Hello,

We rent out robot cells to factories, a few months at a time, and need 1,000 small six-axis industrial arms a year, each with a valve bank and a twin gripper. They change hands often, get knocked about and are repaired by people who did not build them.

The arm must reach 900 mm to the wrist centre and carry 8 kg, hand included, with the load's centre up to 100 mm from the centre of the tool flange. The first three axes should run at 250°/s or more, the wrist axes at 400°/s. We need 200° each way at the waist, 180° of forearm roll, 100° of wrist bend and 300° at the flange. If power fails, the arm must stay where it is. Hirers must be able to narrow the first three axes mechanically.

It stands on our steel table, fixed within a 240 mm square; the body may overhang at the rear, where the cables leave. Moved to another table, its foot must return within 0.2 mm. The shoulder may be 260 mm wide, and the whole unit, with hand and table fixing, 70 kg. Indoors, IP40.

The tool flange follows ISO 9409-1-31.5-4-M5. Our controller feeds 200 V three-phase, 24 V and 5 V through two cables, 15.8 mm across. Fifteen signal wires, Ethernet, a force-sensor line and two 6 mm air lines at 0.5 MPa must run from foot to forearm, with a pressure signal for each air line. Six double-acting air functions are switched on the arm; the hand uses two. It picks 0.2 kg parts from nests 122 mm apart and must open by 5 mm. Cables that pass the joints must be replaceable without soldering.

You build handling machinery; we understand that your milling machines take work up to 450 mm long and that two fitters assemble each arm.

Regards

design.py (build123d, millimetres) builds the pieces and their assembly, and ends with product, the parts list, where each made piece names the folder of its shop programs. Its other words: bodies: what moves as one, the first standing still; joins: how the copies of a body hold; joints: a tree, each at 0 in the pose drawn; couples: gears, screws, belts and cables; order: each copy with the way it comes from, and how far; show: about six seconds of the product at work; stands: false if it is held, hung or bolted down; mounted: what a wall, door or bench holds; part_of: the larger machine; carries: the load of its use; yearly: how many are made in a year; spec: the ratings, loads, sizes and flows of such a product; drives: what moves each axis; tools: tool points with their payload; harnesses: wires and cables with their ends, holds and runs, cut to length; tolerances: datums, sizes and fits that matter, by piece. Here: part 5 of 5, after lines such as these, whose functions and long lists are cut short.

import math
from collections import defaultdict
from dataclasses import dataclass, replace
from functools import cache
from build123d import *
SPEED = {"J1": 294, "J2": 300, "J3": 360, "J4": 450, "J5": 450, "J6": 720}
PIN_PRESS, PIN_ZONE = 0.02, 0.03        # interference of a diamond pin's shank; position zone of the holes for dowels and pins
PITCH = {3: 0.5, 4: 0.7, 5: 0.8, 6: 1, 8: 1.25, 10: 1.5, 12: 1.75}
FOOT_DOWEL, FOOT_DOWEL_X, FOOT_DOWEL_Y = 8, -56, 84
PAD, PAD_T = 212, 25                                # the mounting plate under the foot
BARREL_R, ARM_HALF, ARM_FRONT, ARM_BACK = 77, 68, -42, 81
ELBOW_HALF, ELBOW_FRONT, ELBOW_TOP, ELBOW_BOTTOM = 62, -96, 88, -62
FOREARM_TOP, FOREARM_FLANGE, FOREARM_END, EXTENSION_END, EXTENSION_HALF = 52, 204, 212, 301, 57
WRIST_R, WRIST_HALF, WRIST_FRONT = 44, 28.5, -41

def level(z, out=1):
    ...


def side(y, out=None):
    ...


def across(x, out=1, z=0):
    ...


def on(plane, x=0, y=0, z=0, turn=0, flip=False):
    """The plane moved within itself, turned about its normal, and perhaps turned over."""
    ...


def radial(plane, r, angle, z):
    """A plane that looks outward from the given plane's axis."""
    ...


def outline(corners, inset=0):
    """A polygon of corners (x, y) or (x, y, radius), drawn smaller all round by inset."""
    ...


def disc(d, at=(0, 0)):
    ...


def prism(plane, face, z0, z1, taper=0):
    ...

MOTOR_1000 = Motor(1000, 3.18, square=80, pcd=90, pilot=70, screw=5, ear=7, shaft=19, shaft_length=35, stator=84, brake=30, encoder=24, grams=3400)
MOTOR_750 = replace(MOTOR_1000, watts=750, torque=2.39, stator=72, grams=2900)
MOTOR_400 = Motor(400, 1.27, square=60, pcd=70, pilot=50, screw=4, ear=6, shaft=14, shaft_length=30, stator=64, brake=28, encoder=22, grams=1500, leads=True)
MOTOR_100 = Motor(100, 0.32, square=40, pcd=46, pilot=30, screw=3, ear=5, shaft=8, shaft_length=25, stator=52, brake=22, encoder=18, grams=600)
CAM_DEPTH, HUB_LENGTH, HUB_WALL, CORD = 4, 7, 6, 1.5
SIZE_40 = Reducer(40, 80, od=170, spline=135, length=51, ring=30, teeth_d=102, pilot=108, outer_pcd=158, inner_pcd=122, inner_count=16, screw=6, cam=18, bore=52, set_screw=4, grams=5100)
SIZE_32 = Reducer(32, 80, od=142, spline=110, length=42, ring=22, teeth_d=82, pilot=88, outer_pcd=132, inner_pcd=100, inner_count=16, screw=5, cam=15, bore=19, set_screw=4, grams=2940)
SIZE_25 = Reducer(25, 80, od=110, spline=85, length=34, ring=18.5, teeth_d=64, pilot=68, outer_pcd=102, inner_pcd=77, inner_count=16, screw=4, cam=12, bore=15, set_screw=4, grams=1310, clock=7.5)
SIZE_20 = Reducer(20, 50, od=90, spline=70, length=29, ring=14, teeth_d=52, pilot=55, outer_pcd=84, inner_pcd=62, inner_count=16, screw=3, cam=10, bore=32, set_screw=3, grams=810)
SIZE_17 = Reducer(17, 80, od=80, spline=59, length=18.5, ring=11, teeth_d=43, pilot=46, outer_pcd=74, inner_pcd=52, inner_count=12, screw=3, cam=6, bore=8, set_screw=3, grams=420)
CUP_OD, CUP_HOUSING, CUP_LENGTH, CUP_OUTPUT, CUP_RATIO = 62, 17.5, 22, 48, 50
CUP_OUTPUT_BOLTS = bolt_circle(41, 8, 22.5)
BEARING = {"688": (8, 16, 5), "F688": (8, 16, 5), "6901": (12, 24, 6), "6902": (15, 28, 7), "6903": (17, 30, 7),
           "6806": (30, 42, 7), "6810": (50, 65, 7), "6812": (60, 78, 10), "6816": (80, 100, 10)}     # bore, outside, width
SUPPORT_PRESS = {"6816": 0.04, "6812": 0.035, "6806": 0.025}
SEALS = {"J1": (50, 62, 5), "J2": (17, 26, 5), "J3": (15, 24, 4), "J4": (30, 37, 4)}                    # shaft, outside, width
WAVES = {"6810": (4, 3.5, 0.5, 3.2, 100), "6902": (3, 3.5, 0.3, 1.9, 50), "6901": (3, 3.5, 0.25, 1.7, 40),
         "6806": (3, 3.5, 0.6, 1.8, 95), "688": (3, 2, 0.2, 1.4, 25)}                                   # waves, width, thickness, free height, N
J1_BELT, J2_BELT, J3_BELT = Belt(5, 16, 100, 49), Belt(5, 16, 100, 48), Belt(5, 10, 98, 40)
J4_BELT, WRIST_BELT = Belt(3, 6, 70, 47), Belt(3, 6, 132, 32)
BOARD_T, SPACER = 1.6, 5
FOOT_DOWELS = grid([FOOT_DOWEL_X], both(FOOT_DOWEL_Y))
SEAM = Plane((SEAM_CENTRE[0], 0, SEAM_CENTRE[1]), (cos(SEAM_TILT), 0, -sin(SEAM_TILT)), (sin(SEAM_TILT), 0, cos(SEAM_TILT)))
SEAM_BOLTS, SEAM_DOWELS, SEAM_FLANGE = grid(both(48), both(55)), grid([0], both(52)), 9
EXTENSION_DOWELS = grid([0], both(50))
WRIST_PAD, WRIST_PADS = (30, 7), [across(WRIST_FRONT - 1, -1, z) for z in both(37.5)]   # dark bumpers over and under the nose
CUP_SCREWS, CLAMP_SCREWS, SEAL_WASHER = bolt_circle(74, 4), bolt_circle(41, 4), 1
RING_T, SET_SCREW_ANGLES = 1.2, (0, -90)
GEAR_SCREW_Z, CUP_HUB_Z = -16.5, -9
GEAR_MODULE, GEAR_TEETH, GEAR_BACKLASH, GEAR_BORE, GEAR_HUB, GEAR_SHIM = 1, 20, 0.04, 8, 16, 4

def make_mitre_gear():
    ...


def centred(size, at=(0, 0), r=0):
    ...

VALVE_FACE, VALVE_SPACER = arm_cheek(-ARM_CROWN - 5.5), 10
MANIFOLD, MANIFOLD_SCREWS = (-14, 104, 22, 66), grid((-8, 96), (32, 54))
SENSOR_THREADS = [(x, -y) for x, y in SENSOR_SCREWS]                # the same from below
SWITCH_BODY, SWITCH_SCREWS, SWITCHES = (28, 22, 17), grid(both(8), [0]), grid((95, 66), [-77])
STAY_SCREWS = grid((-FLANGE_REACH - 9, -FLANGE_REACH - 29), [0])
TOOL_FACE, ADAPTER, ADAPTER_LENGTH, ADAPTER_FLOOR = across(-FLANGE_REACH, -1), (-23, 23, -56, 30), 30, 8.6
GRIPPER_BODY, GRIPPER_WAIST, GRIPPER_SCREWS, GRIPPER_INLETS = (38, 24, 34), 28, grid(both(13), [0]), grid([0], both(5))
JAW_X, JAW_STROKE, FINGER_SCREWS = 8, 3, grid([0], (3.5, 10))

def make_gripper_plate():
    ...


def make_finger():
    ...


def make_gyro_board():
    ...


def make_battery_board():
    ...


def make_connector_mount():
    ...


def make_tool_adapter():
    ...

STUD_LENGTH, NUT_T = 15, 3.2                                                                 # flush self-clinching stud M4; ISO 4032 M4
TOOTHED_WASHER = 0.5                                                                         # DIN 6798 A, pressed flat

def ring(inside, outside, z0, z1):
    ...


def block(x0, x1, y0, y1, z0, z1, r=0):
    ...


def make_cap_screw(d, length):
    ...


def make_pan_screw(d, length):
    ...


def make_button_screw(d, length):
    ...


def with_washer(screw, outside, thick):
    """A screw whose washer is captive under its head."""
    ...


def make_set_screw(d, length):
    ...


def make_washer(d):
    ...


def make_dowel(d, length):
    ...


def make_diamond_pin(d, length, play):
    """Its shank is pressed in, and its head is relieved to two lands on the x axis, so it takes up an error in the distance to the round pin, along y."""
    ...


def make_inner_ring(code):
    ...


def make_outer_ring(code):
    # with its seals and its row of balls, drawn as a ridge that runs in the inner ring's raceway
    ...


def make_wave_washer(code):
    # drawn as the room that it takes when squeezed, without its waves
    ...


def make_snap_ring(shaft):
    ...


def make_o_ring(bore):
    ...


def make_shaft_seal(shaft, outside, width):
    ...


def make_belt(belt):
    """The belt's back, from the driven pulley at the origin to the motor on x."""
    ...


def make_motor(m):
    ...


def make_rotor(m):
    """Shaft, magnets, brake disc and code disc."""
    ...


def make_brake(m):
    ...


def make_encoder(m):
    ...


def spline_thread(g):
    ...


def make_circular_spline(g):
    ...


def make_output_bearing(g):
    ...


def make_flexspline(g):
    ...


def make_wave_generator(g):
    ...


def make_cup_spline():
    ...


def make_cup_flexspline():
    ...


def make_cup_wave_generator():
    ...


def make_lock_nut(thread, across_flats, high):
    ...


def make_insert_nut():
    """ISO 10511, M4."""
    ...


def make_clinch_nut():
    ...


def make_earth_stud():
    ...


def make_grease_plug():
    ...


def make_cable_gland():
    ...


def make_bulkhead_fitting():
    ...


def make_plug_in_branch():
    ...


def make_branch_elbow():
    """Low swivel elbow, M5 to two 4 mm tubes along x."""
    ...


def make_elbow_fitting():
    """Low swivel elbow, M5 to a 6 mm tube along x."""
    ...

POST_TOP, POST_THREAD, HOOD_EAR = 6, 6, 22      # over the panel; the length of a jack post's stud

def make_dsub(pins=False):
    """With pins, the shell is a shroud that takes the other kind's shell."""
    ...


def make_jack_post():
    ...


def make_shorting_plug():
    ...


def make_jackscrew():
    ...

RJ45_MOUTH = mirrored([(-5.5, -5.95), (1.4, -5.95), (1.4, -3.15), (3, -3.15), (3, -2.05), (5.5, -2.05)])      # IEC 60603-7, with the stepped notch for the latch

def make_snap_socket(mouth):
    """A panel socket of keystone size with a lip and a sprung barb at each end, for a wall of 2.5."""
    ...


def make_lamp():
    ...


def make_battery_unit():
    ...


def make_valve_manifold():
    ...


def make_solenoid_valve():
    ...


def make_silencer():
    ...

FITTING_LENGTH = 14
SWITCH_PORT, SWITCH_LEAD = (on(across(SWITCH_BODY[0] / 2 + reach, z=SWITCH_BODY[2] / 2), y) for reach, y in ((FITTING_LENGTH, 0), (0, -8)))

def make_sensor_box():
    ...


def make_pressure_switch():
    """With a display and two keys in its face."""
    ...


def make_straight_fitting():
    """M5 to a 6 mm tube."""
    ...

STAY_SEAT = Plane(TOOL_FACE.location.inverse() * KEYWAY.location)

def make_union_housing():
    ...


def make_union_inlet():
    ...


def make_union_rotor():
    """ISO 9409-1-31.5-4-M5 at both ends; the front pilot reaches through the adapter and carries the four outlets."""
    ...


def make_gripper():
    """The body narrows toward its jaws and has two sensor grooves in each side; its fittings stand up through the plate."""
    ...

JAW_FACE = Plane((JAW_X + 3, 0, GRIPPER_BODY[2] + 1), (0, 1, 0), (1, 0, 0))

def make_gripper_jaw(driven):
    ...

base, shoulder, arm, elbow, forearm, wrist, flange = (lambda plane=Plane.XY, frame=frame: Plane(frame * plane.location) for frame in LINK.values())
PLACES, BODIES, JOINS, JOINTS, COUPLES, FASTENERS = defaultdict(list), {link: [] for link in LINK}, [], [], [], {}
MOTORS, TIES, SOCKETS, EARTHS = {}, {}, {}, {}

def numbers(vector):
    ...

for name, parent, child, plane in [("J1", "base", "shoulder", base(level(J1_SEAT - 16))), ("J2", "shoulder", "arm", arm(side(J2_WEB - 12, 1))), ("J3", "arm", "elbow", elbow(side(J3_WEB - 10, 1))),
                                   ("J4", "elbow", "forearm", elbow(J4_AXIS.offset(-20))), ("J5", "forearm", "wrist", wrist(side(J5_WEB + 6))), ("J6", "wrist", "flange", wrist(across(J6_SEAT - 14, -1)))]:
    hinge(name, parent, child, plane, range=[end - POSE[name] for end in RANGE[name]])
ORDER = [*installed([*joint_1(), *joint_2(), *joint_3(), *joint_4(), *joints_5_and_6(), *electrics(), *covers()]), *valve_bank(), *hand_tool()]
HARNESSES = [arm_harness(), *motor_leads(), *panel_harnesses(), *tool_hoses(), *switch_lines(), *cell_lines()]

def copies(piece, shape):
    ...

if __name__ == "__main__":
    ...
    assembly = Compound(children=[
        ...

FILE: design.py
        *copies("Gripper plate", make_gripper_plate()),  # Gripper plate
        *copies("Finger", make_finger()),  # Finger
        *copies("Gyro board", make_gyro_board()),  # Gyro board
        *copies("Battery board", make_battery_board()),  # Battery board
        *copies("Connector mount", make_connector_mount()),  # Connector mount
        *copies("Tool adapter", make_tool_adapter()),  # Tool adapter
        *copies("Motor 1000 W stator", make_motor(MOTOR_1000)),  # Motor 1000 W stator
        *copies("Motor 1000 W rotor", make_rotor(MOTOR_1000)),  # Motor 1000 W rotor
        *copies("Motor 1000 W brake", make_brake(MOTOR_1000)),  # Motor 1000 W brake
        *copies("Motor 1000 W encoder", make_encoder(MOTOR_1000)),  # Motor 1000 W encoder
        *copies("Motor 750 W stator", make_motor(MOTOR_750)),  # Motor 750 W stator
        *copies("Motor 750 W rotor", make_rotor(MOTOR_750)),  # Motor 750 W rotor
        *copies("Motor 750 W brake", make_brake(MOTOR_750)),  # Motor 750 W brake
        *copies("Motor 750 W encoder", make_encoder(MOTOR_750)),  # Motor 750 W encoder
        *copies("Motor 400 W stator", make_motor(MOTOR_400)),  # Motor 400 W stator
        *copies("Motor 400 W rotor", make_rotor(MOTOR_400)),  # Motor 400 W rotor
        *copies("Motor 400 W brake", make_brake(MOTOR_400)),  # Motor 400 W brake
        *copies("Motor 400 W encoder", make_encoder(MOTOR_400)),  # Motor 400 W encoder
        *copies("Motor 100 W stator", make_motor(MOTOR_100)),  # Motor 100 W stator
        *copies("Motor 100 W rotor", make_rotor(MOTOR_100)),  # Motor 100 W rotor
        *copies("Motor 100 W brake", make_brake(MOTOR_100)),  # Motor 100 W brake
        *copies("Motor 100 W encoder", make_encoder(MOTOR_100)),  # Motor 100 W encoder
        *copies("J1 circular spline", make_circular_spline(SIZE_40)),  # J1 circular spline
        *copies("J1 cross roller bearing", make_output_bearing(SIZE_40)),  # J1 cross roller bearing
        *copies("J1 flexspline", make_flexspline(SIZE_40)),  # J1 flexspline
        *copies("J1 wave generator", make_wave_generator(SIZE_40)),  # J1 wave generator
        *copies("J2 circular spline", make_circular_spline(SIZE_32)),  # J2 circular spline
        *copies("J2 cross roller bearing", make_output_bearing(SIZE_32)),  # J2 cross roller bearing
        *copies("J2 flexspline", make_flexspline(SIZE_32)),  # J2 flexspline
        *copies("J2 wave generator", make_wave_generator(SIZE_32)),  # J2 wave generator
        *copies("J3 circular spline", make_circular_spline(SIZE_25)),  # J3 circular spline
        *copies("J3 cross roller bearing", make_output_bearing(SIZE_25)),  # J3 cross roller bearing
        *copies("J3 flexspline", make_flexspline(SIZE_25)),  # J3 flexspline
        *copies("J3 wave generator", make_wave_generator(SIZE_25)),  # J3 wave generator
        *copies("J4 circular spline", make_circular_spline(SIZE_20)),  # J4 circular spline
        *copies("J4 cross roller bearing", make_output_bearing(SIZE_20)),  # J4 cross roller bearing
        *copies("J4 flexspline", make_flexspline(SIZE_20)),  # J4 flexspline
        *copies("J4 wave generator", make_wave_generator(SIZE_20)),  # J4 wave generator
        *copies("J5 circular spline", make_circular_spline(SIZE_17)),  # J5 circular spline
        *copies("J5 cross roller bearing", make_output_bearing(SIZE_17)),  # J5 cross roller bearing
        *copies("J5 flexspline", make_flexspline(SIZE_17)),  # J5 flexspline
        *copies("J5 wave generator", make_wave_generator(SIZE_17)),  # J5 wave generator
        *copies("J6 circular spline", make_cup_spline()),  # J6 circular spline
        *copies("J6 flexspline", make_cup_flexspline()),  # J6 flexspline
        *copies("J6 wave generator", make_cup_wave_generator()),  # J6 wave generator
        *copies("Mitre gear", make_mitre_gear()),  # Mitre gear
        *copies("Gear shim", ring(GEAR_BORE + 0.1, 10.5, 0, GEAR_SHIM)),  # Gear shim
        *copies("J1 belt", make_belt(J1_BELT)),  # J1 belt
        *copies("J2 belt", make_belt(J2_BELT)),  # J2 belt
        *copies("J3 belt", make_belt(J3_BELT)),  # J3 belt
        *copies("J4 belt", make_belt(J4_BELT)),  # J4 belt
        *copies("Wrist belt", make_belt(WRIST_BELT)),  # Wrist belt
        *copies("Bearing 688 inner ring", make_inner_ring("688")),  # Bearing 688 inner ring

        *copies("Bearing 688 outer ring", make_outer_ring("688")),  # Bearing 688 outer ring
        *copies("Bearing F688 inner ring", make_inner_ring("F688")),  # Bearing F688 inner ring
        *copies("Bearing F688 outer ring", make_outer_ring("F688")),  # Bearing F688 outer ring
        *copies("Bearing 6901 inner ring", make_inner_ring("6901")),  # Bearing 6901 inner ring
        *copies("Bearing 6901 outer ring", make_outer_ring("6901")),  # Bearing 6901 outer ring
        *copies("Bearing 6902 inner ring", make_inner_ring("6902")),  # Bearing 6902 inner ring
        *copies("Bearing 6902 outer ring", make_outer_ring("6902")),  # Bearing 6902 outer ring
        *copies("Bearing 6903 inner ring", make_inner_ring("6903")),  # Bearing 6903 inner ring
        *copies("Bearing 6903 outer ring", make_outer_ring("6903")),  # Bearing 6903 outer ring
        *copies("Bearing 6806 inner ring", make_inner_ring("6806")),  # Bearing 6806 inner ring
        *copies("Bearing 6806 outer ring", make_outer_ring("6806")),  # Bearing 6806 outer ring
        *copies("Bearing 6810 inner ring", make_inner_ring("6810")),  # Bearing 6810 inner ring
        *copies("Bearing 6810 outer ring", make_outer_ring("6810")),  # Bearing 6810 outer ring
        *copies("Bearing 6812 inner ring", make_inner_ring("6812")),  # Bearing 6812 inner ring
        *copies("Bearing 6812 outer ring", make_outer_ring("6812")),  # Bearing 6812 outer ring
        *copies("Bearing 6816 inner ring", make_inner_ring("6816")),  # Bearing 6816 inner ring
        *copies("Bearing 6816 outer ring", make_outer_ring("6816")),  # Bearing 6816 outer ring
        *copies("Wave washer 6810", make_wave_washer("6810")),  # Wave washer 6810
        *copies("Wave washer 6902", make_wave_washer("6902")),  # Wave washer 6902
        *copies("Wave washer 6901", make_wave_washer("6901")),  # Wave washer 6901
        *copies("Wave washer 6806", make_wave_washer("6806")),  # Wave washer 6806
        *copies("Wave washer 688", make_wave_washer("688")),  # Wave washer 688
        *copies("Snap ring 50", make_snap_ring(50)),  # Snap ring 50
        *copies("Snap ring 17", make_snap_ring(17)),  # Snap ring 17
        *copies("Snap ring 15", make_snap_ring(15)),  # Snap ring 15
        *copies("O-ring 138x1.5", make_o_ring(138)),  # O-ring 138x1.5
        *copies("O-ring 113x1.5", make_o_ring(113)),  # O-ring 113x1.5
        *copies("O-ring 88x1.5", make_o_ring(88)),  # O-ring 88x1.5
        *copies("O-ring 73x1.5", make_o_ring(73)),  # O-ring 73x1.5
        *copies("O-ring 62x1.5", make_o_ring(62)),  # O-ring 62x1.5
        *copies("O-ring 81x1.5", make_o_ring(81)),  # O-ring 81x1.5
        *copies("O-ring 85x1.5", make_o_ring(85)),  # O-ring 85x1.5
        *copies("O-ring 65x1.5", make_o_ring(65)),  # O-ring 65x1.5
        *copies("O-ring 43x1.5", make_o_ring(43)),  # O-ring 43x1.5
        *copies("O-ring 45x1.5", make_o_ring(45)),  # O-ring 45x1.5
        *copies("O-ring 27x1.5", make_o_ring(27)),  # O-ring 27x1.5
        *copies("O-ring 12x1.5", make_o_ring(12)),  # O-ring 12x1.5
        *copies("J1 shaft seal", make_shaft_seal(*SEALS["J1"])),  # J1 shaft seal
        *copies("J2 shaft seal", make_shaft_seal(*SEALS["J2"])),  # J2 shaft seal
        *copies("J3 shaft seal", make_shaft_seal(*SEALS["J3"])),  # J3 shaft seal
        *copies("J4 shaft seal", make_shaft_seal(*SEALS["J4"])),  # J4 shaft seal
        *copies("Grease plug", make_grease_plug()),  # Grease plug
        *copies("Sealing screw M3x16", with_washer(make_cap_screw(3, 16), 6.4, SEAL_WASHER)),  # Sealing screw M3x16
        *copies("Dowel", make_dowel(5, 10)),  # Dowel
        *copies("Foot dowel", make_dowel(FOOT_DOWEL, 24)),  # Foot dowel
        *copies("Diamond pin", make_diamond_pin(5, 10, 0.03)),  # Diamond pin
        *copies("Foot diamond pin", make_diamond_pin(FOOT_DOWEL, 24, 0.04)),  # Foot diamond pin
        *copies("Toothed washer M4", ring(4.3, 8, 0, TOOTHED_WASHER)),  # Toothed washer M4
        *copies("Pan screw with toothed washer M3x8", with_washer(make_pan_screw(3, 8), 6, TOOTHED_WASHER)),  # Pan screw with toothed washer M3x8
        *copies("Pan screw with toothed washer M4x8", with_washer(make_pan_screw(4, 8), 8, TOOTHED_WASHER)),  # Pan screw with toothed washer M4x8
        *copies("Pan screw with toothed washer M4x10", with_washer(make_pan_screw(4, 10), 8, TOOTHED_WASHER)),  # Pan screw with toothed washer M4x10
        *copies("Button screw with toothed washer M4x8", with_washer(make_button_screw(4, 8), 8, TOOTHED_WASHER)),  # Button screw with toothed washer M4x8
        *copies("Earth stud", make_earth_stud()),  # Earth stud
        *copies("Nut M4", make_lock_nut(4, 7, NUT_T)),  # Nut M4
        *copies("Lock nut M4", make_insert_nut()),  # Lock nut M4
        *copies("Clinch nut M4", make_clinch_nut()),  # Clinch nut M4
        *copies("Stop pad", block(-12, 12, -12, 12, 0, 4, 2)),  # Stop pad
        *copies("Wrist pad", prism(Plane.XY, centred(WRIST_PAD, r=1), 0, 2)),  # Wrist pad
        *copies("Cable gland", make_cable_gland()),  # Cable gland
        *copies("Gland nut", make_lock_nut(25, 30, 6)),  # Gland nut
        *copies("Bulkhead fitting", make_bulkhead_fitting()),  # Bulkhead fitting
        *copies("Bulkhead nut", make_lock_nut(14, 17, 4)),  # Bulkhead nut
        *copies("Plug-in branch", make_plug_in_branch()),  # Plug-in branch
        *copies("Branch elbow", make_branch_elbow()),  # Branch elbow
        *copies("Elbow fitting", make_elbow_fitting()),  # Elbow fitting
        *copies("D-sub socket", make_dsub()),  # D-sub socket
        *copies("D-sub inlet", make_dsub(pins=True)),  # D-sub inlet
        *copies("Jack post", make_jack_post()),  # Jack post
        *copies("Jackscrew", make_jackscrew()),  # Jackscrew
        *copies("Shorting plug", make_shorting_plug()),  # Shorting plug
        *copies("Ethernet socket", make_snap_socket(outline(RJ45_MOUTH))),  # Ethernet socket
        *copies("Force sensor socket", make_snap_socket(disc(8))),  # Force sensor socket
        *copies("Lamp", make_lamp()),  # Lamp
        *copies("Lamp nut", make_lock_nut(12, 15, 3)),  # Lamp nut
        *copies("Battery unit", make_battery_unit()),  # Battery unit
        *copies("Board spacer", ring(3.2, 6, 0, SPACER)),  # Board spacer
        *copies("Valve spacer", ring(5.3, 14, 0, VALVE_SPACER)),  # Valve spacer
        *copies("Valve manifold", make_valve_manifold()),  # Valve manifold
        *copies("Solenoid valve", make_solenoid_valve()),  # Solenoid valve
        *copies("Valve terminal", block(MANIFOLD[1], MANIFOLD[1] + 34, *MANIFOLD[2:], 0, 32, 5)),  # Valve terminal
        *copies("Silencer", make_silencer()),  # Silencer
        *copies("Sensor box", make_sensor_box()),  # Sensor box
        *copies("Pressure switch", make_pressure_switch()),  # Pressure switch
        *copies("Straight fitting", make_straight_fitting()),  # Straight fitting
        *copies("Feed-through housing", make_union_housing()),  # Feed-through housing
        *copies("Feed-through inlet", make_union_inlet()),  # Feed-through inlet
        *copies("Feed-through rotor", make_union_rotor()),  # Feed-through rotor
        *copies("Gripper", make_gripper()),  # Gripper
        *copies("Piston jaw", make_gripper_jaw(driven=True)),  # Piston jaw
        *copies("Rack jaw", make_gripper_jaw(driven=False)),  # Rack jaw
        *copies("Button screw M3x8", make_button_screw(3, 8)),  # Button screw M3x8
        *copies("Button screw M4x8", make_button_screw(4, 8)),  # Button screw M4x8
        *copies("Button screw M4x10", make_button_screw(4, 10)),  # Button screw M4x10
        *copies("Button screw M8x16", make_button_screw(8, 16)),  # Button screw M8x16
        *copies("Cap screw M3x6", make_cap_screw(3, 6)),  # Cap screw M3x6
        *copies("Cap screw M3x8", make_cap_screw(3, 8)),  # Cap screw M3x8
        *copies("Cap screw M3x12", make_cap_screw(3, 12)),  # Cap screw M3x12
        *copies("Cap screw M3x14", make_cap_screw(3, 14)),  # Cap screw M3x14
        *copies("Cap screw M3x16", make_cap_screw(3, 16)),  # Cap screw M3x16
        *copies("Cap screw M3x20", make_cap_screw(3, 20)),  # Cap screw M3x20
        *copies("Cap screw M3x25", make_cap_screw(3, 25)),  # Cap screw M3x25
        *copies("Cap screw M4x8", make_cap_screw(4, 8)),  # Cap screw M4x8
        *copies("Cap screw M4x10", make_cap_screw(4, 10)),  # Cap screw M4x10
        *copies("Cap screw M4x12", make_cap_screw(4, 12)),  # Cap screw M4x12
        *copies("Cap screw M4x18", make_cap_screw(4, 18)),  # Cap screw M4x18
        *copies("Cap screw M4x25", make_cap_screw(4, 25)),  # Cap screw M4x25
        *copies("Cap screw M4x30", make_cap_screw(4, 30)),  # Cap screw M4x30
        *copies("Cap screw M5x12", make_cap_screw(5, 12)),  # Cap screw M5x12
        *copies("Cap screw M5x14", make_cap_screw(5, 14)),  # Cap screw M5x14
        *copies("Cap screw M5x20", make_cap_screw(5, 20)),  # Cap screw M5x20
        *copies("Cap screw M5x30", make_cap_screw(5, 30)),  # Cap screw M5x30
        *copies("Cap screw M5x60", make_cap_screw(5, 60)),  # Cap screw M5x60
        *copies("Cap screw M6x20", make_cap_screw(6, 20)),  # Cap screw M6x20
        *copies("Cap screw M6x40", make_cap_screw(6, 40)),  # Cap screw M6x40
        *copies("Cap screw M8x20", make_cap_screw(8, 20)),  # Cap screw M8x20
        *copies("Cap screw M12x40", make_cap_screw(12, 40)),  # Cap screw M12x40
        *copies("Pan screw M3x4", make_pan_screw(3, 4)),  # Pan screw M3x4
        *copies("Pan screw M3x10", make_pan_screw(3, 10)),  # Pan screw M3x10
        *copies("Pan screw M3x12", make_pan_screw(3, 12)),  # Pan screw M3x12
        *copies("Pan screw M4x10", make_pan_screw(4, 10)),  # Pan screw M4x10
        *copies("Pan screw M4x20", make_pan_screw(4, 20)),  # Pan screw M4x20
        *copies("Set screw M3x4", make_set_screw(3, 4)),  # Set screw M3x4
        *copies("Set screw M4x6", make_set_screw(4, 6)),  # Set screw M4x6
        *copies("Set screw M5x8", make_set_screw(5, 8)),  # Set screw M5x8
        *copies("Washer M4", make_washer(4)),  # Washer M4
        *copies("Washer M5", make_washer(5)),  # Washer M5
        *copies("Washer M12", make_washer(12)),  # Washer M12
    ])


# ================================================================ the product
def made(folder, material, finish):
    return {"folder": folder, "material": material, "finish": finish}


def bought(name, material, finish, grams=None, threads=None, **more):
    return {"bought": name, "material": material, "finish": finish, **({"grams": round(grams, 1)} if grams else {}), **({"threads": threads} if threads else {}), **more}


def threads_at(plane, points, d, depth, male=False, pitch=None):
    return [{"male": male, "d": d, "pitch": pitch or PITCH[d], "from": numbers(on(plane, *p).origin), "to": numbers(on(plane, *p, -depth).origin)} for p in points]


def own_thread(d, pitch, top, length, male):
    return threads_at(level(top), [(0, 0)], d, length, male, pitch)


def earthing_screw(head, d, length):
    return bought(f"SEMS {head} head screw M{d} x {length}, with a captive serrated lock washer", "steel", "zinc steel", threads=own_thread(d, PITCH[d], 0, length - TOOTHED_WASHER, True))


def hub_threads(bore, z, screw, wall=HUB_WALL):
    return [t for angle in SET_SCREW_ANGLES for t in threads_at(radial(Plane.XY, bore / 2 + wall, angle, z), [(0, 0)], screw, wall)]


def motor_part(m, share, finish):
    return bought(f"AC servo motor 200 V {m.watts} W, {m.torque} N m, 6000 rpm, with 24 V spring-applied brake and 17-bit absolute encoder", "steel", finish, m.grams * share)


def gear_part(g, share, finish="steel", threads=None):
    return bought(f"strain wave reducer with cross roller bearing, hat type, size {g.size}, {g.ratio}:1, greased", "steel", finish, g.grams * share, threads)


def spline_part(g):
    return gear_part(g, 0.42, threads=threads_at(Plane.XY, g.inner_bolts, g.screw, spline_thread(g)))


def cam_part(g):
    return gear_part(g, 0.16, threads=hub_threads(g.bore, g.hub_z, g.set_screw))


def pin_holes(face, points, *others):
    return {"features": [*({"at": numbers(on(face, *p, -3).origin), "size": "H7", "position": PIN_ZONE} for p in points), *others]}


def support_seat(y):
    return {"at": numbers(side(y).offset(-3).origin), "size": "JS7"}


def ball_bearing(code):
    return bought("sealed ball bearing {}-2RS{}, {} x {} x {}".format(code, " C3" if code in SUPPORT_PRESS else "", *BEARING[code]), "steel", "steel")


def wave_washer(code):
    return bought("preload wave washer for {}, {} waves, {} wide, {} thick, {} high when free, {} N as fitted".format(code, *WAVES[code]), "spring steel", "blackened steel")


def snap_ring(shaft):
    return bought(f"circlip without lugs for a {shaft} mm shaft, SW {shaft}", "spring steel", "blackened steel", flexible=True)


WHITE, WHITE_PLASTIC = "#f1f0ec paint", "#f1f0ec plastic"
# the foundry brings the castings to T6 (8 h at 540 C, water quench, 4 h at 155 C, 80 HB or more) before they are milled
CAST, ALLOY, SHEET, PLATE, SHAFT_STEEL = "aluminium A356", "aluminium 6061-T6", "steel DC01", "mild steel S235", "steel C45"
CUP_UNIT = f"strain wave reducer with cross roller bearing, flat cup type, size 17, {CUP_RATIO}:1, greased"
VALVE_UNIT = "valve terminal, six 5/2 solenoid valves 24 V 0.35 W, with silencers"
UNION_UNIT = "rotary air feed-through for ISO 9409-1-31.5 flanges, four passages, with a multi-connector for twelve 4 mm tubes, spare ports plugged"
GRIPPER_UNIT = "rack and pinion gripper with double-acting air cylinder, 16 mm bore, parallel jaws"
RATIO = {"J1": SIZE_40.ratio * J1_BELT.ratio, "J2": SIZE_32.ratio * J2_BELT.ratio, "J3": SIZE_25.ratio * J3_BELT.ratio,
         "J4": (SIZE_20.ratio + 1) * J4_BELT.ratio, "J5": SIZE_17.ratio * WRIST_BELT.ratio, "J6": CUP_RATIO * WRIST_BELT.ratio}
EFFICIENCY = 0.75
GEAR_PEAK = {"J1": 675, "J2": 395, "J3": 178, "J4": 53, "J5": 29, "J6": 23}     # N m: the lesser of the gear's repeated peak and three times rated

product = {
    "name": "Six-axis industrial arm, 900 mm reach, 8 kg payload",
    "yearly": 1000,
    "pieces": {
        "Base": made("base", CAST, WHITE),
        "Shoulder": made("shoulder", CAST, WHITE),
        "Arm hub": made("arm_hub", CAST, WHITE),
        "Main arm": made("main_arm", CAST, WHITE),
        "Elbow housing": made("elbow_housing", CAST, WHITE),
        "Forearm extension": made("forearm_extension", CAST, WHITE),
        "Forearm": made("forearm", CAST, WHITE),
        "Wrist body": made("wrist_body", CAST, WHITE),
        "Shoulder side cover": made("shoulder_side_cover", "ABS", WHITE_PLASTIC),
        "Shoulder centre cover": made("shoulder_centre_cover", "ABS", WHITE_PLASTIC),
        "Left arm cover": made("left_arm_cover", "ABS", WHITE_PLASTIC),
        "Right arm cover": made("right_arm_cover", "ABS", WHITE_PLASTIC),
        "Elbow cover": made("elbow_cover", "ABS", WHITE_PLASTIC),
        "Forearm cover": made("forearm_cover", "ABS", WHITE_PLASTIC),
        "J1 seal flange": made("j1_seal_flange", ALLOY, "aluminium"),
        "J1 bearing cup": made("j1_bearing_cup", ALLOY, "aluminium"),
        "Bearing clamp": made("bearing_clamp", PLATE, "blackened steel"),
        "J2 bearing flange": made("j2_bearing_flange", ALLOY, "aluminium"),
        "J3 bearing flange": made("j3_bearing_flange", ALLOY, "aluminium"),
        "J5 bearing flange": made("j5_bearing_flange", ALLOY, "aluminium"),
        "Cross shaft carrier": made("cross_shaft_carrier", ALLOY, "aluminium"),
        "J2 side plate": made("j2_side_plate", ALLOY, "aluminium"),
        "J3 side plate": made("j3_side_plate", ALLOY, "aluminium"),
        "J1 cable sleeve": made("j1_cable_sleeve", "acetal (POM)", "white plastic"),
        "J4 cable sleeve": made("j4_cable_sleeve", "acetal (POM)", "white plastic"),
        "Tool flange": made("tool_flange", SHAFT_STEEL, "blackened steel"),
        "J1 input shaft": made("j1_input_shaft", SHAFT_STEEL, "steel"),
        "J2 input shaft": made("j2_input_shaft", SHAFT_STEEL, "steel"),
        "J3 input shaft": made("j3_input_shaft", SHAFT_STEEL, "steel"),
        "J4 input shaft": made("j4_input_shaft", SHAFT_STEEL, "steel"),
        "J5 input shaft": made("j5_input_shaft", SHAFT_STEEL, "steel"),
        "J6 input shaft": made("j6_input_shaft", SHAFT_STEEL, "steel"),
        "J6 cross shaft": made("j6_cross_shaft", SHAFT_STEEL, "steel"),
        "Large guide ring": made("large_guide_ring", ALLOY, "aluminium"),
        "Small guide ring": made("small_guide_ring", ALLOY, "aluminium"),
        "Large motor pulley": made("large_motor_pulley", ALLOY, "aluminium"),
        "J3 motor pulley": made("j3_motor_pulley", ALLOY, "aluminium"),
        "Small motor pulley": made("small_motor_pulley", ALLOY, "aluminium"),
        "J1 pulley": made("j1_pulley", ALLOY, "aluminium"),
        "J2 pulley": made("j2_pulley", ALLOY, "aluminium"),
        "J3 pulley": made("j3_pulley", ALLOY, "aluminium"),
        "J4 pulley": made("j4_pulley", ALLOY, "aluminium"),
        "Wrist pulley": made("wrist_pulley", ALLOY, "aluminium"),
        "Mounting plate": made("mounting_plate", PLATE, WHITE),
        "Connector plate": made("connector_plate", SHEET, WHITE),
        "Connector sub-plate": made("connector_sub_plate", SHEET, WHITE),
        "Base cover": made("base_cover", SHEET, WHITE),
        "Base service cover": made("base_service_cover", SHEET, WHITE),
        "Bottom cover": made("bottom_cover", SHEET, "zinc steel"),
        "Strap": made("strap", SHEET, "#4a4a4c paint"),
        "J3 stop plate": made("j3_stop_plate", PLATE, "blackened steel"),
        "Elbow service cover": made("elbow_service_cover", SHEET, WHITE),
        "Grease cover": made("grease_cover", SHEET, WHITE),
        "J1 motor plate": made("j1_motor_plate", PLATE, "zinc steel"),
        "J2 motor plate": made("j2_motor_plate", PLATE, "zinc steel"),
        "J3 motor plate": made("j3_motor_plate", PLATE, "zinc steel"),
        "J4 motor plate": made("j4_motor_plate", PLATE, "zinc steel"),
        "Wrist motor plate": made("wrist_motor_plate", PLATE, "zinc steel"),
        "Short harness bracket": made("short_harness_bracket", PLATE, "zinc steel"),
        "Long harness bracket": made("long_harness_bracket", PLATE, "zinc steel"),
        "J6 bearing retainer": made("j6_bearing_retainer", SHAFT_STEEL, "blackened steel"),
        "Valve bracket": made("valve_bracket", PLATE, "zinc steel"),
        "Valve plate": made("valve_plate", ALLOY, "black paint"),
        "Sensor deck": made("sensor_deck", ALLOY, "black paint"),
        "Torque stay": made("torque_stay", SHEET, "blackened steel"),
        "Hose guide plate": made("hose_guide_plate", ALLOY, "aluminium"),
        "Gripper plate": made("gripper_plate", ALLOY, "aluminium"),
        "Finger": made("finger", PLATE, "blackened steel"),
        "Gyro board": made("gyro_board", "FR4", "green plastic"),
        "Battery board": made("battery_board", "FR4", "green plastic"),
        "Connector mount": made("connector_mount", ALLOY, WHITE),
        "Tool adapter": made("tool_adapter", ALLOY, "dark grey paint"),
        "Motor 1000 W stator": motor_part(MOTOR_1000, 0.55, "black paint"),
        "Motor 1000 W rotor": motor_part(MOTOR_1000, 0.22, "steel"),
        "Motor 1000 W brake": motor_part(MOTOR_1000, 0.19, "zinc steel"),
        "Motor 1000 W encoder": motor_part(MOTOR_1000, 0.04, "black plastic"),
        "Motor 750 W stator": motor_part(MOTOR_750, 0.55, "black paint"),
        "Motor 750 W rotor": motor_part(MOTOR_750, 0.22, "steel"),
        "Motor 750 W brake": motor_part(MOTOR_750, 0.19, "zinc steel"),
        "Motor 750 W encoder": motor_part(MOTOR_750, 0.04, "black plastic"),
        "Motor 400 W stator": motor_part(MOTOR_400, 0.55, "black paint"),
        "Motor 400 W rotor": motor_part(MOTOR_400, 0.22, "steel"),
        "Motor 400 W brake": motor_part(MOTOR_400, 0.19, "zinc steel"),
        "Motor 400 W encoder": motor_part(MOTOR_400, 0.04, "black plastic"),
        "Motor 100 W stator": motor_part(MOTOR_100, 0.55, "black paint"),
        "Motor 100 W rotor": motor_part(MOTOR_100, 0.22, "steel"),
        "Motor 100 W brake": motor_part(MOTOR_100, 0.19, "zinc steel"),
        "Motor 100 W encoder": motor_part(MOTOR_100, 0.04, "black plastic"),
        "J1 circular spline": spline_part(SIZE_40),
        "J1 cross roller bearing": gear_part(SIZE_40, 0.32, "blackened steel"),
        "J1 flexspline": gear_part(SIZE_40, 0.1),
        "J1 wave generator": cam_part(SIZE_40),
        "J2 circular spline": spline_part(SIZE_32),
        "J2 cross roller bearing": gear_part(SIZE_32, 0.32, "blackened steel"),
        "J2 flexspline": gear_part(SIZE_32, 0.1),
        "J2 wave generator": cam_part(SIZE_32),
        "J3 circular spline": spline_part(SIZE_25),
        "J3 cross roller bearing": gear_part(SIZE_25, 0.32, "blackened steel"),
        "J3 flexspline": gear_part(SIZE_25, 0.1),
        "J3 wave generator": cam_part(SIZE_25),
        "J4 circular spline": spline_part(SIZE_20),
        "J4 cross roller bearing": gear_part(SIZE_20, 0.32, "blackened steel"),
        "J4 flexspline": gear_part(SIZE_20, 0.1),
        "J4 wave generator": cam_part(SIZE_20),
        "J5 circular spline": spline_part(SIZE_17),
        "J5 cross roller bearing": gear_part(SIZE_17, 0.32, "blackened steel"),
        "J5 flexspline": gear_part(SIZE_17, 0.1),
        "J5 wave generator": cam_part(SIZE_17),
        "J6 circular spline": bought(CUP_UNIT, "steel", "blackened steel", 220),
        "J6 flexspline": bought(CUP_UNIT, "steel", "steel", 170, threads_at(level(-CUP_LENGTH, -1), CUP_OUTPUT_BOLTS, 3, 6.5)),
        "J6 wave generator": bought(CUP_UNIT, "steel", "steel", 60, hub_threads(8, CUP_HUB_Z, 3)),
        "Mitre gear": bought("spiral mitre gear, module 1, 20 teeth, bore 8 H7, case-hardened and lapped as a pair", "steel", "steel",
                             threads=hub_threads(GEAR_BORE, GEAR_SCREW_Z, 3, (GEAR_HUB - GEAR_BORE) / 2)),
        "Gear shim": bought("ground shim ring 8.1 x 10.5, 3.8 to 4.2 thick in steps of 0.02", "steel", "steel"),
        "J1 belt": bought("timing belt 16 AT5/500", "rubber", "black rubber"),
        "J2 belt": bought("timing belt 16 AT5/500", "rubber", "black rubber"),
        "J3 belt": bought("timing belt 10 AT5/490", "rubber", "black rubber"),
        "J4 belt": bought("timing belt 6 AT3/210", "rubber", "black rubber"),
        "Wrist belt": bought("timing belt 6 AT3/396", "rubber", "black rubber"),
        "Bearing 688 inner ring": ball_bearing("688"),
        "Bearing 688 outer ring": ball_bearing("688"),
        "Bearing F688 inner ring": ball_bearing("F688"),
        "Bearing F688 outer ring": ball_bearing("F688"),
        "Bearing 6901 inner ring": ball_bearing("6901"),
        "Bearing 6901 outer ring": ball_bearing("6901"),
        "Bearing 6902 inner ring": ball_bearing("6902"),
        "Bearing 6902 outer ring": ball_bearing("6902"),
        "Bearing 6903 inner ring": ball_bearing("6903"),
        "Bearing 6903 outer ring": ball_bearing("6903"),
        "Bearing 6806 inner ring": ball_bearing("6806"),
        "Bearing 6806 outer ring": ball_bearing("6806"),
        "Bearing 6810 inner ring": ball_bearing("6810"),
        "Bearing 6810 outer ring": ball_bearing("6810"),
        "Bearing 6812 inner ring": ball_bearing("6812"),
        "Bearing 6812 outer ring": ball_bearing("6812"),
        "Bearing 6816 inner ring": ball_bearing("6816"),
        "Bearing 6816 outer ring": ball_bearing("6816"),
        "Wave washer 6810": wave_washer("6810"),
        "Wave washer 6902": wave_washer("6902"),
        "Wave washer 6901": wave_washer("6901"),
        "Wave washer 6806": wave_washer("6806"),
        "Wave washer 688": wave_washer("688"),
        "Snap ring 50": snap_ring(50),
        "Snap ring 17": snap_ring(17),
        "Snap ring 15": snap_ring(15),
        "O-ring 138x1.5": {"bought": "ORING 138x1.5"},
        "O-ring 113x1.5": {"bought": "ORING 113x1.5"},
        "O-ring 88x1.5": {"bought": "ORING 88x1.5"},
        "O-ring 73x1.5": {"bought": "ORING 73x1.5"},
        "O-ring 62x1.5": {"bought": "ORING 62x1.5"},
        "O-ring 81x1.5": {"bought": "ORING 81x1.5"},
        "O-ring 85x1.5": {"bought": "ORING 85x1.5"},
        "O-ring 65x1.5": {"bought": "ORING 65x1.5"},
        "O-ring 43x1.5": {"bought": "ORING 43x1.5"},
        "O-ring 45x1.5": {"bought": "ORING 45x1.5"},
        "O-ring 27x1.5": {"bought": "ORING 27x1.5"},
        "O-ring 12x1.5": {"bought": "ORING 12x1.5"},
        "J1 shaft seal": bought("radial shaft seal 50 x 62 x 5, FKM for 10.3 m/s, lip packed with grease", "rubber FKM", "black rubber"),
        "J2 shaft seal": bought("radial shaft seal 17 x 26 x 5", "rubber NBR", "black rubber"),
        "J3 shaft seal": bought("radial shaft seal 15 x 24 x 4", "rubber NBR", "black rubber"),
        "J4 shaft seal": bought("radial shaft seal 30 x 37 x 4", "rubber NBR", "black rubber"),
        "Grease plug": bought("hexagon socket screw plug M5, with a captive sealing ring", "steel", "zinc steel", 2, own_thread(5, 0.8, 0, 5, True)),
        "Sealing screw M3x16": bought("socket cap screw M3 x 16 with a captive bonded NBR seal", "steel", "zinc steel", 1.3, own_thread(3, PITCH[3], 0, 16 - SEAL_WASHER, True)),
        "Dowel": {"bought": "ISO2338 5x10"},
        "Foot dowel": {"bought": "ISO2338 8x24"},
        "Diamond pin": bought("hardened and ground diamond dowel pin 5 x 10, shank p6, head e7", "steel", "steel"),
        "Foot diamond pin": bought("hardened and ground diamond dowel pin 8 x 24, shank p6, head e7", "steel", "steel"),
        "Toothed washer M4": bought("serrated lock washer DIN 6798 A 4.3", "spring steel", "zinc steel"),
        "Pan screw with toothed washer M3x8": earthing_screw("pan", 3, 8),
        "Pan screw with toothed washer M4x8": earthing_screw("pan", 4, 8),
        "Pan screw with toothed washer M4x10": earthing_screw("pan", 4, 10),
        "Button screw with toothed washer M4x8": earthing_screw("button", 4, 8),
        "Earth stud": {"bought": f"STUD M4x{STUD_LENGTH}"},
        "Nut M4": {"bought": "ISO4032 M4"},
        "Lock nut M4": {"bought": "ISO10511 M4"},
        "Clinch nut M4": {"bought": "CLINCH M4"},
        "Stop pad": bought("self-adhesive urethane bumper 24 x 24 x 4", "rubber", "#cdbb8a rubber"),
        "Wrist pad": bought("self-adhesive urethane bumper 30 x 7 x 2", "rubber", "black rubber"),
        "Cable gland": bought("EMC cable gland M25 x 1.5, which grips the screen all round", "brass", "nickel", 75, own_thread(25, 1.5, 0, 11, True)),
        "Gland nut": bought("EMC lock nut M25 x 1.5, with teeth that cut through the coat", "brass", "nickel", 14, own_thread(25, 1.5, 6, 6, False)),
        "Bulkhead fitting": bought("push-in bulkhead union for 6 mm tube, M14 x 1", "brass", "nickel", 25, own_thread(14, 1, 0, 13, True)),
        "Bulkhead nut": bought("lock nut M14 x 1", "brass", "nickel", 4, own_thread(14, 1, 4, 4, False)),
        "Plug-in branch": bought("push-in Y with a 6 mm stem, for two 4 mm tubes", "PBT-GF30", "black plastic", 3),
        "Branch elbow": bought("push-in swivel branch elbow, M5 to two 4 mm tubes", "brass", "black plastic", 6, own_thread(5, 0.8, 0, 3.5, True)),
        "Elbow fitting": bought("push-in swivel elbow, M5 to 6 mm tube", "brass", "black plastic", 5, own_thread(5, 0.8, 0, 3.5, True)),
        "D-sub socket": bought("D-sub socket, 15 solder cups", "steel", "zinc steel", 9),
        "D-sub inlet": bought("D-sub panel plug with pins, 15 solder cups", "steel", "zinc steel", 9),
        "Jack post": bought("D-sub female screwlock M3, hexagon 4.75", "brass", "nickel", 1, own_thread(3, 0.5, 1, POST_THREAD, True) + own_thread(3, 0.5, POST_TOP, 4.2, False)),
        "Jackscrew": bought("D-sub knurled thumb screw M3", "steel", "nickel", 6, own_thread(3, 0.5, 8.6, 6, True)),
        "Shorting plug": bought("D-sub 15 shorting plug with hood, pins 1-2 to 11-12 linked", "ABS", "#d9d3bd plastic", 25),
        "Ethernet socket": bought("snap-in RJ45 panel socket, keystone size 16 x 14.5, with a keyed header behind", "PA6", "black plastic", 4),
        "Force sensor socket": bought("snap-in panel socket, keystone size 16 x 14.5, 6 pins, with a keyed header behind", "PA6", "black plastic", 4),
        "Lamp": bought("LED panel lamp 24 V 0.4 W, M12, with a keyed header behind", "PC", "#d8261c plastic", 6, own_thread(12, 1, 0, 10, True)),
        "Lamp nut": bought("lock nut M12 x 1", "brass", "nickel", 2, own_thread(12, 1, 3, 3, False)),
        "Battery unit": bought("lithium primary battery 3.6 V, size AA, in a holder with fuse and lead", "PP", "black plastic", 26),
        "Board spacer": bought("nylon spacer 3.2 x 6 x 5", "PA6", "white plastic"),
        "Valve spacer": bought("spacer 5.3 x 14 x 10", "steel", "zinc steel"),
        "Valve manifold": bought(VALVE_UNIT, "aluminium", "aluminium", 330),
        "Solenoid valve": bought(VALVE_UNIT, "PBT", "#e6dfcc plastic", 45),
        "Valve terminal": bought(VALVE_UNIT, "PBT", "black plastic", 70),
        "Silencer": bought(VALVE_UNIT, "PP", "light grey plastic", 4),
        "Sensor box": bought("passive M8 junction box, six ports", "PBT", "black plastic", 140, threads_at(level(0, -1), SENSOR_THREADS, 4, 8)),
        "Pressure switch": bought("digital pressure switch 0 to 1 MPa, 24 V, M5 port, lead with M8 plug", "PBT", "black plastic", 20,
                                  [*threads_at(level(0, -1), SWITCH_SCREWS, 3, 6), *threads_at(SWITCH_PORT.offset(-FITTING_LENGTH), [(0, 0)], 5, 4)]),
        "Straight fitting": bought("push-in fitting, M5 to 6 mm tube", "brass", "brass", 4, own_thread(5, 0.8, 0, 3.5, True)),
        "Feed-through housing": bought(UNION_UNIT, "aluminium", "dark grey paint", 210, threads_at(STAY_SEAT, STAY_SCREWS, 3, 7)),
        "Feed-through inlet": bought(UNION_UNIT, "PBT", "black plastic", 20),
        "Feed-through rotor": bought(UNION_UNIT, "aluminium", "aluminium", 180),
        "Gripper": bought(GRIPPER_UNIT, "aluminium", "aluminium", 95, threads_at(level(0, -1), GRIPPER_SCREWS, 4, 8)),
        "Piston jaw": bought(GRIPPER_UNIT, "steel", "blackened steel", 18, threads_at(JAW_FACE, FINGER_SCREWS, 3, 6)),
        "Rack jaw": bought(GRIPPER_UNIT, "steel", "blackened steel", 10, threads_at(JAW_FACE, FINGER_SCREWS, 3, 6)),
        **{name: {**part, "finish": "zinc steel"} if "M8" in name else part for name, part in FASTENERS.items()},
    },
    "bodies": BODIES,
    "joins": JOINS,
    "joints": JOINTS,
    "couples": COUPLES,
    "drives": [*({"joint": joint, "by": [stator, rotor], "rated": round(m.torque * RATIO[joint] * EFFICIENCY, 1), "peak": GEAR_PEAK[joint], "speed": SPEED[joint], "brake": True,
                  **({"with": "J5"} if joint == "J6" else {})} for joint, (m, _, stator, rotor, _) in MOTORS.items()),
               *({"joint": f"grip {k}", "by": [f"Gripper-{k}", f"Piston jaw-{k}"], "rated": 34, "peak": 40, "speed": 60} for k in (1, 2))],
    "tools": [{"on": "Tool flange-1", "at": numbers(flange(TOOL_FACE).origin), "payload_kg": 8}],
    "carries": [{"on": ["Tool flange-1"], "newtons": 80}],
    "harnesses": HARNESSES,
    "order": ORDER,
    "show": [
        {"move": {"J1": 45, "J2": -18, "J3": -8, "J5": 6}, "seconds": 1},
        {"move": {"J2": -38, "J3": -6, "J5": 24}, "seconds": 0.7},
        {"move": {"grip 1": JAW_STROKE, "grip 2": JAW_STROKE}, "seconds": 0.3},
        {"move": {"J1": 100, "J2": 10, "J3": 34, "J4": -50, "J5": -45, "J6": -45}, "seconds": 1.3},
        {"move": {"J1": 165, "J2": -52, "J3": 16, "J4": 0, "J5": 16, "J6": 0}, "seconds": 1.3},
        {"move": {"grip 1": 0, "grip 2": 0}, "seconds": 0.3},
        {"move": {"J1": 0, "J2": 0, "J3": 0, "J5": 0}, "seconds": 1.5},
    ],
    "tolerances": {
        "Mounting plate": pin_holes(level(PAD_T), FOOT_DOWELS), "Base": pin_holes(level(0, -1), FOOT_DOWELS),
        "Arm hub": pin_holes(SEAM, SEAM_DOWELS, support_seat(ARM_HALF)), "Main arm": pin_holes(on(SEAM, flip=True), SEAM_DOWELS),
        "Forearm extension": pin_holes(across(FOREARM_END, -1), EXTENSION_DOWELS), "Forearm": pin_holes(across(FOREARM_END), EXTENSION_DOWELS),
        "Elbow housing": {"features": [support_seat(ELBOW_HALF)]}, "Wrist body": {"features": [support_seat(-WRIST_HALF)]},
    },
    "stands": False,
    "mounted": ["Mounting plate-1"],        # it is bolted and pinned to the cell's table; the table, those bolts and those pins are not drawn
    "part_of": "robot cell with steel table and controller",
    "spec": {"grams": 63000, "ip": 40},
}
